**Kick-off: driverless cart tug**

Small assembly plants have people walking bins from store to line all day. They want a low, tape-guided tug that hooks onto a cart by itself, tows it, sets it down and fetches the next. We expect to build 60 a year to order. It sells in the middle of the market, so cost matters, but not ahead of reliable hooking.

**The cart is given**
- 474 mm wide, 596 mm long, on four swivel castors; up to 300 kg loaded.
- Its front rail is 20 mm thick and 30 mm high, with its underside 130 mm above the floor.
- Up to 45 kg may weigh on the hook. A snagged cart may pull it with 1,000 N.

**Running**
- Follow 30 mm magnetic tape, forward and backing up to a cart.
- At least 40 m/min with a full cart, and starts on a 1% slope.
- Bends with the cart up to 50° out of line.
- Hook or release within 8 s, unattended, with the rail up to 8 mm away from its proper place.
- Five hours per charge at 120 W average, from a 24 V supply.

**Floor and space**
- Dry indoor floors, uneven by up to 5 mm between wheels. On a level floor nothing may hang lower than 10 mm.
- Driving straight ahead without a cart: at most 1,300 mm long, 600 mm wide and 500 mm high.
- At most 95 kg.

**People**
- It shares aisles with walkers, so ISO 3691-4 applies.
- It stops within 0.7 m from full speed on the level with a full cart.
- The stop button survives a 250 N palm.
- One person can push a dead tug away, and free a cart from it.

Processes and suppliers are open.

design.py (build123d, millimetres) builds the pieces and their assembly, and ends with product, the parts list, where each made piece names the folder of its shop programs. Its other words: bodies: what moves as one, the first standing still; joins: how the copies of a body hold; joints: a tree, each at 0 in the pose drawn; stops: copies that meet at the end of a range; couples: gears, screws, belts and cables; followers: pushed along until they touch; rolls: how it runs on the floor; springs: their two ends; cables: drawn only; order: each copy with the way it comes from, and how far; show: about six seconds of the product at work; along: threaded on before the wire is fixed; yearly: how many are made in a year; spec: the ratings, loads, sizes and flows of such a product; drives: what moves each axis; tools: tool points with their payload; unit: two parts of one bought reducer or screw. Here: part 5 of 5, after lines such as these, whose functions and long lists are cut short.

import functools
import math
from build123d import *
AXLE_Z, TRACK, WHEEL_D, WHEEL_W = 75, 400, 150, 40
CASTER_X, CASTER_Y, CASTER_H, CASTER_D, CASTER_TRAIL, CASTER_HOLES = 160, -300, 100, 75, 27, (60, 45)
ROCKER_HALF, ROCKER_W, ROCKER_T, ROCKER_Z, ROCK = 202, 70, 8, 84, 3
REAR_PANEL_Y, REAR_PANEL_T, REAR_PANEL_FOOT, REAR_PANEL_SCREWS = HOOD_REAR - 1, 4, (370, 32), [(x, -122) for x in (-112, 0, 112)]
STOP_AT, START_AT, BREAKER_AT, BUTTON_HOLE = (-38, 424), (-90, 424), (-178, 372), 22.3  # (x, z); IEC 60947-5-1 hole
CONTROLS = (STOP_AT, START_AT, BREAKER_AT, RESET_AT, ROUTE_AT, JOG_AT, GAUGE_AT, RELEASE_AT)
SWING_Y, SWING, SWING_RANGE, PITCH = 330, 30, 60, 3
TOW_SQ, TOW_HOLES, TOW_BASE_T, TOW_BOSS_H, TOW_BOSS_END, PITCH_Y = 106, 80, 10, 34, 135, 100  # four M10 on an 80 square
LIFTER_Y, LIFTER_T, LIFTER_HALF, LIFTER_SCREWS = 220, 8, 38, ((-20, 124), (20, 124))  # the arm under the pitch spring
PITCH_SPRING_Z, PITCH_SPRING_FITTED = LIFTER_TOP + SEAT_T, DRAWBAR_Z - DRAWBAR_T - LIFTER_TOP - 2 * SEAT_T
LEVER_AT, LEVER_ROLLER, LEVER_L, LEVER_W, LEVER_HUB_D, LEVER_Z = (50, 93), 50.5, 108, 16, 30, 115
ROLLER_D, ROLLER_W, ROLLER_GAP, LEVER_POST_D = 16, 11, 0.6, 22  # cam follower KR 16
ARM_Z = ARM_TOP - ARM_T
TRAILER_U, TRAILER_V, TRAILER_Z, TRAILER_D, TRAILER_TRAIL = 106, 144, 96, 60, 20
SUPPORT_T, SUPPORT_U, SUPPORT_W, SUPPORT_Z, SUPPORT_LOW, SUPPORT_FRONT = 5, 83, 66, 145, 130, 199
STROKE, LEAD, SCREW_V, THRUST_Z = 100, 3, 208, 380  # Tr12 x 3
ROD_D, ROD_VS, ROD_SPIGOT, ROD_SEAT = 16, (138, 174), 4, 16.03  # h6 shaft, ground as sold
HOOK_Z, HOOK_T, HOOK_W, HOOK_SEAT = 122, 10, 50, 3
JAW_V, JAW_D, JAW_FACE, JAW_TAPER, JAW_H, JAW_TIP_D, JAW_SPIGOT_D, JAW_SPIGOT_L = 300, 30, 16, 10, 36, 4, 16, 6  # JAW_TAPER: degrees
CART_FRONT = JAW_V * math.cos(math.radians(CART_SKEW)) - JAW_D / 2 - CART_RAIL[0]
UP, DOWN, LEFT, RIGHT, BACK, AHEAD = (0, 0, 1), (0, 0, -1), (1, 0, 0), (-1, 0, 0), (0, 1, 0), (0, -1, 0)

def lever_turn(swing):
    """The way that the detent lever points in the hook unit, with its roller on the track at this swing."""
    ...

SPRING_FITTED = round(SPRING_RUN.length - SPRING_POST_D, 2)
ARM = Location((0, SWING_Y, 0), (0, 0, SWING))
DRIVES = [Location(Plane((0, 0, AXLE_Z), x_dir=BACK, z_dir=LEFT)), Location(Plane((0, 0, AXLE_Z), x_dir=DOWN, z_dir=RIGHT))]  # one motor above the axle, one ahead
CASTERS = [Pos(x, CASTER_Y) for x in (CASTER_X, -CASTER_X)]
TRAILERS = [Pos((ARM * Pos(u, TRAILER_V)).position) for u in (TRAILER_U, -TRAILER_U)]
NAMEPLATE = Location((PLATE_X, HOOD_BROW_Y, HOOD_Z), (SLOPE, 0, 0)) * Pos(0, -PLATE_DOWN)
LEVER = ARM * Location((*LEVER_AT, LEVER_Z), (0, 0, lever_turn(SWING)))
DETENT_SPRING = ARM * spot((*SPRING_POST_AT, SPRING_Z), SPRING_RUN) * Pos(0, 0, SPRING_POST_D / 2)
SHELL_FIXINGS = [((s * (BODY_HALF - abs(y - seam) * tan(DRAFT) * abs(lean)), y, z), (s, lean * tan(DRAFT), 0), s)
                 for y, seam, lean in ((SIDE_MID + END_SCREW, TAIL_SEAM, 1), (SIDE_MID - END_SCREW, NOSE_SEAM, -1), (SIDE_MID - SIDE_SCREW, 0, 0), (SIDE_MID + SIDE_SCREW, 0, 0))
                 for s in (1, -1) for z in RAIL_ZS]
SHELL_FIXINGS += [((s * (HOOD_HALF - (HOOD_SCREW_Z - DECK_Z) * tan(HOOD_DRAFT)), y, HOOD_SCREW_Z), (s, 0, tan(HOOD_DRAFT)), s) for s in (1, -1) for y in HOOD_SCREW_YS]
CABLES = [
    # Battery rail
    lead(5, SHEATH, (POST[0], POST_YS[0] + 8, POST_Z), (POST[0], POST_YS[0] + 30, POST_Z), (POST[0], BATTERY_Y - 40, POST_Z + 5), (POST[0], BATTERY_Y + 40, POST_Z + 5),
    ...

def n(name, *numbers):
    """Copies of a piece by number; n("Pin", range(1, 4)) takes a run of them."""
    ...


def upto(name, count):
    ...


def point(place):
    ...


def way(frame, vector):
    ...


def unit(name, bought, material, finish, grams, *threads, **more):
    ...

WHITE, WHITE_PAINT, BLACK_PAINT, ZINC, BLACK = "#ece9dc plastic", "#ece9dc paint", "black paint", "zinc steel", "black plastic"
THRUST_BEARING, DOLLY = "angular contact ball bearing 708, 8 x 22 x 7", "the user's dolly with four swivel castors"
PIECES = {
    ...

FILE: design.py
    **unit("Dolly fork", DOLLY, "steel", ZINC, 180, prop=True),

    **unit("Dolly wheel", DOLLY, "PA6", BLACK, 110, prop=True),
    **unit("Bin", "the user's stacking bin", "PP", "#00508f plastic", 700, prop=True),
    **unit("Goods", "the user's packed goods", "PS", "#d8d8c4 plastic", 1500, prop=True),
}

SIDE_NAMES = {1: "left", 2: "right"}
SWIVELS = [*((f"{SIDE_NAMES[k]} caster", "rocker", "Caster", k, CASTERS[k - 1], CASTER_TRAIL, CASTER_D) for k in (1, 2)),
           *((f"{SIDE_NAMES[k]} hook caster", "arm", "Hook caster", k, TRAILERS[k - 1], TRAILER_TRAIL, TRAILER_D) for k in (1, 2))]

BODIES = {
    "frame": n("Side plate", 1),
    **{f"{SIDE_NAMES[k]} wheel": [f"{name}-{k}" for name in ("Axle", "Axle sleeve", "Wheel spacer", "Gearhead key", "Wheel key", "Wheel hub", "Tread", "End washer", "Axle lock washer", "Axle screw", "Gearhead output")]
       + n("Axle bearing inner", 2 * k - 1, 2 * k) for k in (1, 2)},
    "rocker": ["Rocker beam-1", "Rocker hub-1", *upto("Rocker hub screw", 4), *upto("Rocker bush", 2), *upto("Caster plate", 2), *upto("Caster screw", 8)],
    "drawbar": ["Drawbar-1", "Detent track-1", "Swing pin-1", "Pin washer-1", "Swing pin screw-1", "Swing sleeve-1", "Swing cap-1", "Swing cap screw-1", "Pivot pin-2", "Pin clip-2",
                "Centre switch-1", "Switch nut-1", "Wire clip-1", "Wire clip screw-1", "Spring seat-2",
                *(copy for name in ("Swing buffer", "Buffer core", "Buffer bolt", "Buffer nut", "Swing bearing inner") for copy in upto(name, 2))],
    "arm": [*(f"{name}-1" for name in ("Arm plate", "Swing housing", "Swing spacer", "Swing collar", "Detent spring", "Base top", "Base apron", "Junction box", "Column foot", "Column", "Column cap", "Left gusset",
                                       "Right gusset", "Guide block", "Lift gearbox", "Lift motor", "Head block", "Thrust sleeve", "Left guard", "Right guard", "Lift lid", "Feeler switch", "Feeler", "Motor cover")),
            "Target pin-1", "Left cart pad-1", "Right cart pad-1", *n("Switch nut", 2, 3), "Lever post-1", "Lever post screw-1", "Lever clip-1", "Spring post-2", "Lid plug-1",
            *(copy for name in ("Swing bearing outer", "Caster bracket", "Support bracket", "Cart switch", "Skew stop", "Skew stop screw", "Lead clamp", "Lift buffer",
                                "Hook caster stem", "Hook caster nut", "Junction screw", "Foot screw", "Column screw",
                                "Limit switch", "Limit switch screw", "Lead bush", "Rod wiper", "Head bolt", "Thrust bearing outer", "Feeler screw", "Motor cover screw") for copy in upto(name, 2)),
            *(copy for name in ("Dowel", "Swing housing screw", "Guide screw", "Rod bush", "Lift gearbox screw", "Guard screw", "Lid screw", "Bracket bolt", "Bracket nut",
                                "Support washer", "Support screw", "Pad nut", "Lead clamp screw") for copy in upto(name, 4)),
            *upto("Slot nut", 6), *upto("Gusset washer", 6), *upto("Gusset bolt", 6)],
    "detent": ["Detent lever-1", "Lever bush-1", "Roller stud-1", "Spring post-1"],
    "detent roller": ["Detent roller-1"],
    "hook": ["Hook-1", "Hook jaw-1", "Crosshead-1", "Lift nut-1", *(copy for name in ("Guide rod", "Hook screw", "Crosshead screw", "Magnet", "Lift nut screw") for copy in upto(name, 2))],
    "lift screw": ["Lift screw-1", "Lift gearbox output-1", *upto("Thrust bearing inner", 2), *upto("Thrust nut", 2)],
    "cart": ["Dolly-1", *upto("Dolly fork", 4), *upto("Dolly wheel", 4), *upto("Bin", 8), *upto("Goods", 8)],
    **{f"{name} {part}": [f"{piece} {part}-{k}"] for name, _, piece, k, *_ in SWIVELS for part in ("fork", "wheel")},
}

ARM_U, ARM_V = way(ARM, LEFT), way(ARM, BACK)
JOINTS = [
    *({"name": f"{side} wheel", "type": "hinge", "on": "frame", "moves": f"{side} wheel", "at": [x, 0, AXLE_Z], "axis": LEFT} for side, x in (("left", TRACK / 2), ("right", -TRACK / 2))),
    {"name": "rocker", "type": "hinge", "on": "frame", "moves": "rocker", "at": [0, CASTER_Y, ROCKER_Z], "axis": BACK, "range": [-ROCK, ROCK], "holds_by": "load"},
    {"name": "pitch", "type": "hinge", "on": "frame", "moves": "drawbar", "at": [0, PITCH_Y, AXLE_Z], "axis": LEFT, "range": [-PITCH, PITCH], "holds_by": "load"},
    {"name": "swing", "type": "hinge", "on": "drawbar", "moves": "arm", "at": [0, SWING_Y, ARM_Z], "axis": UP, "range": [-SWING_RANGE - SWING, SWING_RANGE - SWING], "holds_by": "load"},
    {"name": "detent", "type": "hinge", "on": "arm", "moves": "detent", "at": point(LEVER), "axis": UP,
     "range": [round(turn - lever_turn(SWING), 2) for turn in (min(lever_turn(SWING_RANGE), lever_turn(-SWING_RANGE)), lever_turn(0))]},
    {"name": "detent roller", "type": "hinge", "on": "detent", "moves": "detent roller", "at": point(LEVER * Pos(LEVER_ROLLER, 0, -ROLLER_W / 2)), "axis": UP},
    {"name": "lift", "type": "slide", "on": "arm", "moves": "hook", "at": point(ARM * Pos(0, ROD_VS[0], ARM_Z)), "axis": UP, "range": [-STROKE, 0]},
    {"name": "lift screw", "type": "hinge", "on": "arm", "moves": "lift screw", "at": point(ARM * Pos(0, SCREW_V, THRUST_Z)), "axis": UP},
    {"name": "cart", "type": "slide", "on": "arm", "moves": "cart", "at": point(ARM * Pos(0, CART_FRONT, SUPPORT_Z)), "axis": ARM_V, "range": [0, 300], "comes_out": True, "after": {"lift": -STROKE}},
    *(joint for name, body, _, _, place, trail, d in SWIVELS for joint in (
        {"name": f"{name} swivel", "type": "hinge", "on": body, "moves": f"{name} fork", "at": point(place * Pos(0, 0, d + 12)), "axis": UP},
        {"name": f"{name} wheel", "type": "hinge", "on": f"{name} fork", "moves": f"{name} wheel", "at": point(place * Pos(0, trail, d / 2)), "axis": LEFT})),
]

ON_RAIL = ("Plus block-1", "Minus block-1", "Fuse block-1", "Contactor-1", "Contactor-2", "Drive fuse block-1", "Safety relay-1", "PLC-1")
JOINS = [
    # MAG fillet welds; the jaw is plug-welded from below, and the nuts are projection-welded
    *([side, other, "weld"] for side in upto("Side plate", 2) for other in ("Tow plate-1", "Nose bar-1", "Top frame-1", *upto("Rocker plate", 2))),
    *([f"Cover rail-{k}", f"Side plate-{(k + 1) // 2}", "weld"] for k in (1, 2, 3, 4)),
    ["Bumper rail-1", "Bumper plate-1", "weld"], ["Base apron-1", "Base top-1", "weld"], ["Hook jaw-1", "Hook-1", "weld"], *([copy, "Top frame-1", "weld"] for copy in upto("Weld nut", 2)),
    ["Bumper edge-1", "Bumper rail-1", "glue"], ["Nameplate-1", "Hood-1", "glue"], *([copy, "Crosshead-1", "glue"] for copy in upto("Magnet", 2)),
    *([copy, host, "glue"] for copies, host in ((upto("Strap pad", 2), "Battery strap-1"), (upto("Battery foam", 5), "Battery tray-1"),
                                                (["Lift buffer-1"], "Guide block-1"), (["Lift buffer-2"], "Head block-1")) for copy in copies),
    *([f"Tread-{k}", f"Wheel hub-{k}", "overmould"] for k in (1, 2)),
    *([f"Axle bearing inner-{k}", f"Axle-{(k + 1) // 2}", "press"] for k in (1, 2, 3, 4)),
    *([copy, host, "press"] for name, count, host in (("Rocker bush", 2, "Rocker hub-1"), ("Tow bush", 2, "Tow bracket-1"), ("Tray nut", 2, "Battery tray-1"), ("Rod bush", 4, "Guide block-1"),
                                                      ("Rod wiper", 2, "Guide block-1"), ("Column cap", 1, "Column-1"), ("Swing bearing inner", 1, "Swing pin-1"),
                                                      ("Lever bush", 1, "Detent lever-1"), ("Lid plug", 1, "Lift lid-1"), ("Target pin", 1, "Swing housing-1"), ("Thrust bearing outer", 2, "Head block-1")) for copy in upto(name, count)),
    *([f"Dowel-{k}", "Swing housing-1" if k < 3 else "Guide block-1", "press"] for k in (1, 2, 3, 4)),
    ["Battery fuse-1", "Battery-1", "clamp"],
    *([copy, "DIN rail-1", "clamp"] for copy in ON_RAIL),
    ["Swing collar-1", "Base top-1", "rests"],  # it lies loose in its hole, captive under the cap's brim
    *([f"Bin-{k}", "Dolly-1" if k < 5 else f"Bin-{k - 4}", "rests"] for k in range(1, 9)), *([f"Goods-{k}", f"Bin-{k}", "rests"] for k in range(1, 9)),
]


def put(copies, side=UP, travel=60):
    return {"put": [copies] if isinstance(copies, str) else copies, "from": list(side), "travel": travel}


def group(name, *steps):
    return {"group": name, "steps": list(steps)}


def back(vector):
    return [-v for v in vector]


def drive_steps(k):
    out = (LEFT, RIGHT)[k - 1]

    def bearing(j):
        return [f"Axle bearing inner-{j}", f"Axle bearing outer-{j}"]

    return [
        group(f"axle {k}", put(f"Axle-{k}"), put(bearing(2 * k - 1), out, 90), put(f"Axle sleeve-{k}", out, 90), put(bearing(2 * k), out),
              put(f"Gearhead key-{k}", way(DRIVES[k - 1], LEFT), 20)),
        group(f"axle unit {k}", put(f"Axle housing-{k}"), put(f"@axle {k}", back(out), 90)),
        put(f"@axle unit {k}", out, 170),
        {"put": [f"{name}-{k}" for name in ("Gearhead", "Gearhead output", "Wheel motor", "Wheel brake")], "path": [[-56 * out[0], 0, 0], [0, 0, -220]]},
        put(n("Gearhead screw", range(4 * k - 3, 4 * k + 1)), out, 130),
    ]


def wheel_steps(k):
    out = (LEFT, RIGHT)[k - 1]
    return [
        group(f"wheel {k}", put(f"Wheel hub-{k}"), {"put": [f"Tread-{k}"], "in_place": "poured"}),
        put(f"Wheel spacer-{k}", out), put(f"Wheel key-{k}", way(DRIVES[k - 1], LEFT), 20), put(f"@wheel {k}", out, 80), put(f"End washer-{k}", out), put(f"Axle lock washer-{k}", out), put(f"Axle screw-{k}", out),
        put(f"Wheel driver-{k}", DOWN, 230), put(n("Driver screw", range(4 * k - 3, 4 * k + 1)), out, 110),
    ]


def shell_steps(shell, name, fixings, side, *more):
    """A shell takes its grommets on the bench, where they stay, then goes on and is screwed down."""
    by_side = [([k for k in fixings if SHELL_FIXINGS[k - 1][2] == s], (s, 0, 0)) for s in (1, -1)]
    grommets = [put([f"End grommet-{k}" if k < 9 else f"Shell grommet-{k - 8}" for k in ks], back(out), 30) for ks, out in by_side if ks]
    return [group(name, put(shell), *grommets, *more), put(f"@{name}", side, 300), *(put(n("Shell screw", *ks), out, 30) for ks, out in by_side if ks)]


ARM_SIDES = ((1, ARM_U), (2, back(ARM_U)))
# Every screw and tie rod that goes into metal without a lock nut or lock washer is set with medium threadlocker.
ORDER = [
    put("Side plate-1"), put(["Tow plate-1", *upto("Rocker plate", 2)], RIGHT, 30), put("Side plate-2", RIGHT, 30),
    put("Nose bar-1", DOWN), group("top frame", put("Top frame-1"), put(upto("Weld nut", 2), DOWN, 20)), put("@top frame"),
    put(n("Cover rail", 1, 2), LEFT, 30), put(n("Cover rail", 3, 4), RIGHT, 30),
    group("rocker", put("Rocker hub-1"), put("Rocker bush-1", BACK, 30), put("Rocker bush-2", AHEAD, 30), put("Rocker beam-1"), put(upto("Rocker hub screw", 4)),
          *(put([f"Caster {part}-{k}" for part in ("plate", "fork", "wheel")], DOWN) for k in (1, 2)), put(upto("Caster screw", 8), DOWN, 110)),
    put("@rocker", DOWN, 120), {"put": ["Pivot pin-1"], "path": [[0, 112, 0], [0, 0, -100]]}, put("Pin clip-1", DOWN, 80),
    group("floor sensors", put("Floor sensor bracket-1"), put(["Guide sensor-1", "Marker sensor-1"], DOWN), put(upto("Floor sensor screw", 4))),
    put("@floor sensors", DOWN, 100), {"put": upto("Floor bracket screw", 2), "path": [[0, 80, 0], [0, 0, -90]]},
    *drive_steps(1), *drive_steps(2), *wheel_steps(1), *wheel_steps(2),
    group("bumper", put("Bumper plate-1"), put("Bumper rail-1", DOWN), put("Bumper edge-1", AHEAD, 120)), put("@bumper", DOWN), put(upto("Bumper screw", 4), DOWN),
    put(["Battery socket-1", "Battery plug-1"], LEFT), put(upto("Battery socket screw", 2), LEFT),
    group("batteries", put("Battery tray-1"), put(upto("Tray nut", 2), DOWN, 20), put("Tray handle-1", AHEAD), put(upto("Handle screw", 2), BACK),
          *(step for k, out in ((1, LEFT), (2, RIGHT)) for step in (put([f"Tray slide-{k}", f"Tray runner-{k}"], out), put(n("Runner screw", range(3 * k - 2, 3 * k + 1)), back(out)))),
          put(upto("Battery foam", 5)), put("Battery-2"), put("Battery-1"), put("Battery fuse-1", UP, 20), put(upto("Tie rod", 2), UP, 200),
          group("strap", put("Battery strap-1"), put(upto("Strap pad", 2), DOWN, 20)), put("@strap"), put(upto("Strap nut", 2))),
    put("@batteries", AHEAD, 400), put(n("Slide screw", 1, 2, 3), LEFT, 110), put(n("Slide screw", 4, 5, 6), RIGHT, 110),
    group("front sensors", put("Sensor panel-1"), put([*upto("Obstacle sensor", 2), "Horn-1"], AHEAD), put(upto("Front sensor screw", 6), BACK)),
    put("@front sensors", AHEAD, 80), put(n("Sensor panel screw", 1, 2), LEFT, 110), put(n("Sensor panel screw", 3, 4), RIGHT, 110),
    group("controls", put("Deck-1"), put(upto("Deck grommet", 2), UP, 20), put("DIN rail-1"), put(upto("DIN rail screw", 3)),
          *(put(copy, LEFT, 380) for copy in ON_RAIL),
          put(upto("Board spacer", 4)), put("Relay board-1"), put(upto("Board screw", 4)),
          put(upto("Hood bracket", 4)), put(upto("Hood bracket screw", 8)),
          group("rear panel", put("Rear panel-1"), put(["Stop button-1", "Stop knob-1"], BACK), put(["Release handle-1", "Release knob-1"], BACK),
                put(["Start button-1", "Reset button-1", "Route switch-1", "Hook switch-1", "Battery gauge-1", "Main breaker-1", "Loom gland-1", "Link gland-1", "Wire gland-1"], BACK),
                put([*upto("Button nut", len(CONTROLS)), "Loom gland nut-1", "Socket nut-1", "Wire gland nut-1"], AHEAD)),
          put("@rear panel", UP, 140), put(upto("Rear panel screw", 3), UP, 140)),
    put("@controls"), put(upto("Deck screw", 4), UP, 140),
    group("tow bracket", put("Tow bracket-1"), put("Tow bush-1", LEFT, 30), put("Tow bush-2", RIGHT, 30)), put("@tow bracket", BACK), put(upto("Tow screw", 4), BACK),
    group("hook unit",
          put("Drawbar-1"), put("Detent track-1"), *(put([f"Swing buffer-{k}", f"Buffer core-{k}"]) for k in (1, 2)), put(upto("Buffer bolt", 2)), put(upto("Buffer nut", 2), DOWN),
          put("Swing pin-1"), put("Pin washer-1", DOWN), put("Swing pin screw-1", DOWN),
          put("Centre switch-1", DOWN), put("Switch nut-1", DOWN), put("Wire clip-1", RIGHT), put("Wire clip screw-1", RIGHT),
          group("swing housing", put("Swing housing-1"), put("Target pin-1", DOWN, 20), put(n("Dowel", 1, 2), UP, 20)), put("@swing housing", UP, 90),
          put(["Swing bearing inner-1", "Swing bearing outer-1"], UP, 80), put(["Swing sleeve-1", "Swing spacer-1"], UP, 80), put(["Swing bearing inner-2", "Swing bearing outer-2"]),
          group("arm", put("Arm plate-1"), put("Junction box-1", DOWN), put(upto("Junction screw", 2), DOWN),
                put("Lever post-1", DOWN), put("Lever post screw-1"), put("Spring post-2", DOWN),
                put(["Lift gearbox-1", "Lift gearbox output-1", "Lift motor-1"]), put(upto("Lift gearbox screw", 4), DOWN),
                put(["Feeler switch-1", "Feeler-1"]), put(upto("Feeler screw", 2))),
          put("@arm"), put(upto("Swing housing screw", 4)),
          group("base", put("Base top-1"), put("Base apron-1", DOWN),
                *(step for k, out in ARM_SIDES for step in (
                    put(f"Caster bracket-{k}", out, 110), put(n("Bracket bolt", 2 * k - 1, 2 * k), out), put(n("Bracket nut", 2 * k - 1, 2 * k), back(out), 40),
                    put(f"Lead clamp-{k}", back(out), 40), put(n("Lead clamp screw", 2 * k - 1, 2 * k), out),
                    put([f"Hook caster {part}-{k}" for part in ("stem", "fork", "wheel")], DOWN), put(f"Hook caster nut-{k}", UP, 100)))),
          put("@base", UP, 100), put(upto("Lead bush", 2)), put("Swing collar-1"), put("Swing cap-1"), put("Swing cap screw-1"), put("Column foot-1"), put(upto("Foot screw", 2)),
          # The rod bushes are pressed in over a sizing mandrel.
          group("guide", put("Guide block-1"), put(n("Dowel", 3, 4), UP, 80), put(n("Rod bush", 1, 2), DOWN), put(n("Rod bush", 3, 4)), put(upto("Rod wiper", 2), DOWN), put("Lift buffer-1", UP, 20)),
          put("@guide", DOWN, 180), put(["Left gusset-1", "Right gusset-1"], UP, 100), put(upto("Guide screw", 4), UP, 260),
          group("column", put("Column-1"), *(put(n("Slot nut", k, k + 3), UP, 140) for k in (1, 2, 3)), put(upto("Limit switch", 2), UP, 180), put(upto("Limit switch screw", 2), ARM_V, 20), put("Column cap-1")),
          put("@column", UP, 220), put(upto("Column screw", 2), DOWN, 180),
          *(put(n(name, range(3 * k - 2, 3 * k + 1)), out, 120) for k, out in ARM_SIDES for name in ("Gusset washer", "Gusset bolt")),
          # The detent lever goes on unloaded; its spring is hooked on afterwards.
          group("detent", put("Detent lever-1"), put("Lever bush-1"), put(["Roller stud-1", "Detent roller-1"], DOWN), put("Spring post-1")),
          {**put("@detent", DOWN, 140), "turn": {"at": point(LEVER), "axis": UP, "angle": -8}}, put("Lever clip-1", ARM_V, 25),
          {"put": ["Detent spring-1"], "path": [[-10 * x for x in ARM_U], [0, 0, -18], [-120 * x for x in ARM_U]]},
          *(step for k, _ in ARM_SIDES for step in (
              group(f"support {k}", put(f"Support bracket-{k}"), put(f"Cart switch-{k}", ARM_V), put(f"Switch nut-{k + 1}", back(ARM_V)),
                    put([f"{SIDE_NAMES[k].capitalize()} cart pad-1", f"Skew stop-{k}"], ARM_V), put(f"Skew stop screw-{k}", ARM_V), put(n("Pad nut", k, k + 2), back(ARM_V))),
              put(f"@support {k}", DOWN, 180))),
          put(upto("Support washer", 4), DOWN, 180), put(upto("Support screw", 4), DOWN, 180),
          group("hook", put("Hook-1"), put("Hook jaw-1"), put(upto("Guide rod", 2)), put(upto("Hook screw", 2), DOWN)), put("@hook", DOWN, 360),
          group("crosshead", put("Crosshead-1"), put(upto("Magnet", 2), back(ARM_V), 20), put(["Lift screw-1", "Lift nut-1"], DOWN, 90), put(upto("Lift nut screw", 2), DOWN, 160)),
          put("@crosshead", UP, 240), put(upto("Crosshead screw", 2), UP, 100),
          group("head", put("Head block-1"), put("Lift buffer-2", DOWN, 20)), put("@head"), put(upto("Head bolt", 2), back(ARM_V), 160),
          *(put([f"Thrust bearing inner-{k}", f"Thrust bearing outer-{k}"]) for k in (1, 2)), put("Thrust nut-1"), put("Thrust nut-2"), put("Thrust sleeve-1"),
          put(["Left guard-1", "Right guard-1"], ARM_V, 190), put(upto("Guard screw", 4), ARM_V, 90), put("Lift lid-1"), put(upto("Lid screw", 4)), put("Lid plug-1", UP, 20),
          put("Motor cover-1", UP, 260), put(upto("Motor cover screw", 2), ARM_V)),
    put("@hook unit", BACK, 80), {"put": ["Pivot pin-2"], "from": LEFT, "travel": 320}, put("Pin clip-2", DOWN, 80),
    group("spring arm", put("Spring arm-1"), put("Guide sensor-2", DOWN), put(upto("Rear sensor screw", 2)), put("Spring seat-1"), put("Pitch spring-1"), put("Spring seat-2")),
    put("@spring arm", DOWN), put(upto("Spring arm screw", 2), DOWN),
    *shell_steps("Tail shell-1", "tail", range(1, 5), UP, put(upto("Tail grommet", 2), DOWN, 20)), put(upto("Tail screw", 2), UP, 140),
    *shell_steps("Nose shell-1", "nose", range(5, 9), AHEAD),
    *shell_steps("Side cover-1", "left cover", (9, 10, 13, 14), LEFT, put("Link socket-1", LEFT), put("Socket nut-2", RIGHT)), put("Link plug-1", LEFT),
    *shell_steps("Side cover-2", "right cover", (11, 12, 15, 16), RIGHT, put("Charge socket-1", RIGHT), put("Socket nut-3", LEFT)),
    *shell_steps("Hood-1", "hood", range(17, 21), UP, put("Nameplate-1", way(NAMEPLATE, UP), 20)),
    group("cart", put(["Dolly-1", *upto("Dolly fork", 4), *upto("Dolly wheel", 4)]),
          *(put(n(name, range(first, first + 4)), UP, 220) for first in (1, 5) for name in ("Bin", "Goods"))),
    put("@cart", UP, 600),
]

HOOK_POINT = point(ARM * Pos(0, JAW_V - JAW_D / 2, HOOK_Z + JAW_FACE - 4))
TRAILING = [f"{name} swivel" for name, body, *_ in SWIVELS if body != "rocker"]

product = {
    "name": "Cart-towing guided vehicle",
    "yearly": 60,
    "pieces": PIECES,
    "bodies": BODIES,
    "joins": JOINS,
    "joints": JOINTS,
    "stops": [
        {"joint": "rocker", "at": -ROCK, "between": ["Rocker beam-1", "Side plate-1"]}, {"joint": "rocker", "at": ROCK, "between": ["Rocker beam-1", "Side plate-2"]},
        *({"joint": "pitch", "at": angle, "between": ["Drawbar-1", "Tow bracket-1"]} for angle in (-PITCH, PITCH)),
        {"joint": "swing", "at": -SWING_RANGE - SWING, "between": ["Swing housing-1", "Swing buffer-1"]},
        {"joint": "swing", "at": SWING_RANGE - SWING, "between": ["Swing housing-1", "Swing buffer-2"]},
        {"joint": "lift", "at": -STROKE, "between": ["Crosshead-1", "Lift buffer-1"]}, {"joint": "lift", "at": 0, "between": ["Crosshead-1", "Lift buffer-2"]},
    ],
    "couples": [{"follows": "lift screw", "drive": "lift", "ratio": -360 / LEAD, "between": ["Lift screw-1", "Lift nut-1"], "unit": True}],
    "followers": [{"joint": "detent", "between": ["Detent roller-1", "Detent track-1"], "toward": 1}],
    # Detent: 2.64 N/mm pull 69 N on centre and 153 N at the buffers. Through lever and cam that centres the hook unit with 2.3 to 3.8 N m over its whole swing, against 0.5 N m of castor drag.
    # Pitch spring: 10.8 N/mm x 24 mm is 259 N, or 31 N m about the pitch pin, of the 49 N m with which the hook unit weighs on its castors.
    "springs": [{"copy": "Detent spring-1", "from": ["arm", point(DETENT_SPRING)], "to": ["detent", point(DETENT_SPRING * Pos(0, 0, SPRING_FITTED))]},
                {"copy": "Pitch spring-1", "from": ["frame", [0, LIFTER_Y, PITCH_SPRING_Z]], "to": ["drawbar", [0, LIFTER_Y, PITCH_SPRING_Z + PITCH_SPRING_FITTED]]}],
    # Wheels: 150 W at 3000 rpm is 0.48 N m; 30:1 at 85% gives 12 N m at 100 rpm, which is 160 N a wheel at 47 m/min.
    # With the pitch spring they carry 560 N and grip with 340 N at a friction of 0.6; with 45 kg on the hook, 380 N and 225 N.
    # A 300 kg cart asks 190 N of both on a 1% slope at 0.2 m/s2. In a bend of 30 degrees the outer wheel gives 104 N of its 169, and 164 N while it starts.
    # A cart that weighs on the hook is started on the straight. From full speed the train stops in 0.4 m, or 0.5 m with 45 kg on the hook, with 0.15 s of delay counted.
    # Lift: 40 W at 3000 rpm is 0.127 N m; a 10:1 worm at 65% and a Tr12 x 3 screw at 42% push 730 N at 15 mm/s. The guide's friction leaves 540 N at the jaw, and 700 N at the current limit.
    # Its screw locks itself. Drawing the rail 1.5 mm into two pads of 70 N/mm clamps it with 210 N.
    "drives": [
        *({"joint": f"{SIDE_NAMES[k]} wheel", "by": [f"Gearhead-{k}", f"Gearhead output-{k}"], "rated": 12, "peak": 18, "speed": 600, "brake": True} for k in (1, 2)),
        {"joint": "lift", "by": ["Lift gearbox-1", "Lift gearbox output-1"], "rated": 500, "peak": 750, "speed": 15},
    ],
    "tools": [{"on": "Hook jaw-1", "at": HOOK_POINT, "payload_kg": 45}],  # what may weigh on the hook; it tows 300 kg
    "rolls": {"along": AHEAD, "wheels": [["left wheel", "Tread-1"], ["right wheel", "Tread-2"], *([f"{name} wheel", f"{piece} wheel-{k}"] for name, _, piece, k, *_ in SWIVELS)]},
    "cables": CABLES,
    "order": ORDER,
    "show": [
        {"move": {"roll": 500, "swing": -SWING, **{name: SWING for name in TRAILING}}, "seconds": 1.6},
        {"move": {"lift": -STROKE}, "seconds": 0.9},
        {"move": {"roll": 780, "cart": 280}, "seconds": 0.9},
        {"move": {"roll": 500, "cart": 0}, "seconds": 0.9},
        {"move": {"lift": 0}, "seconds": 0.9},
        {"move": {"roll": 1100}, "seconds": 1.2},
    ],
    "spec": {
        "grams": 75000,
        "volts": 24, "watts": 120, "run_hours": 5,
        # The hook's rated pull, the lift's full force on a rail that it has missed, and a palm on the stop button
        "loads": [{"on": "Hook jaw-1", "newtons": 1000, "way": ARM_V, "at": HOOK_POINT}, {"on": "Hook jaw-1", "newtons": 750, "way": DOWN, "at": point(ARM * Pos(0, JAW_V, HOOK_Z + JAW_H))},
                  {"on": "Rear panel-1", "newtons": 250, "way": AHEAD, "at": [STOP_AT[0], REAR_PANEL_Y, STOP_AT[1] - 14]}],
    },
}
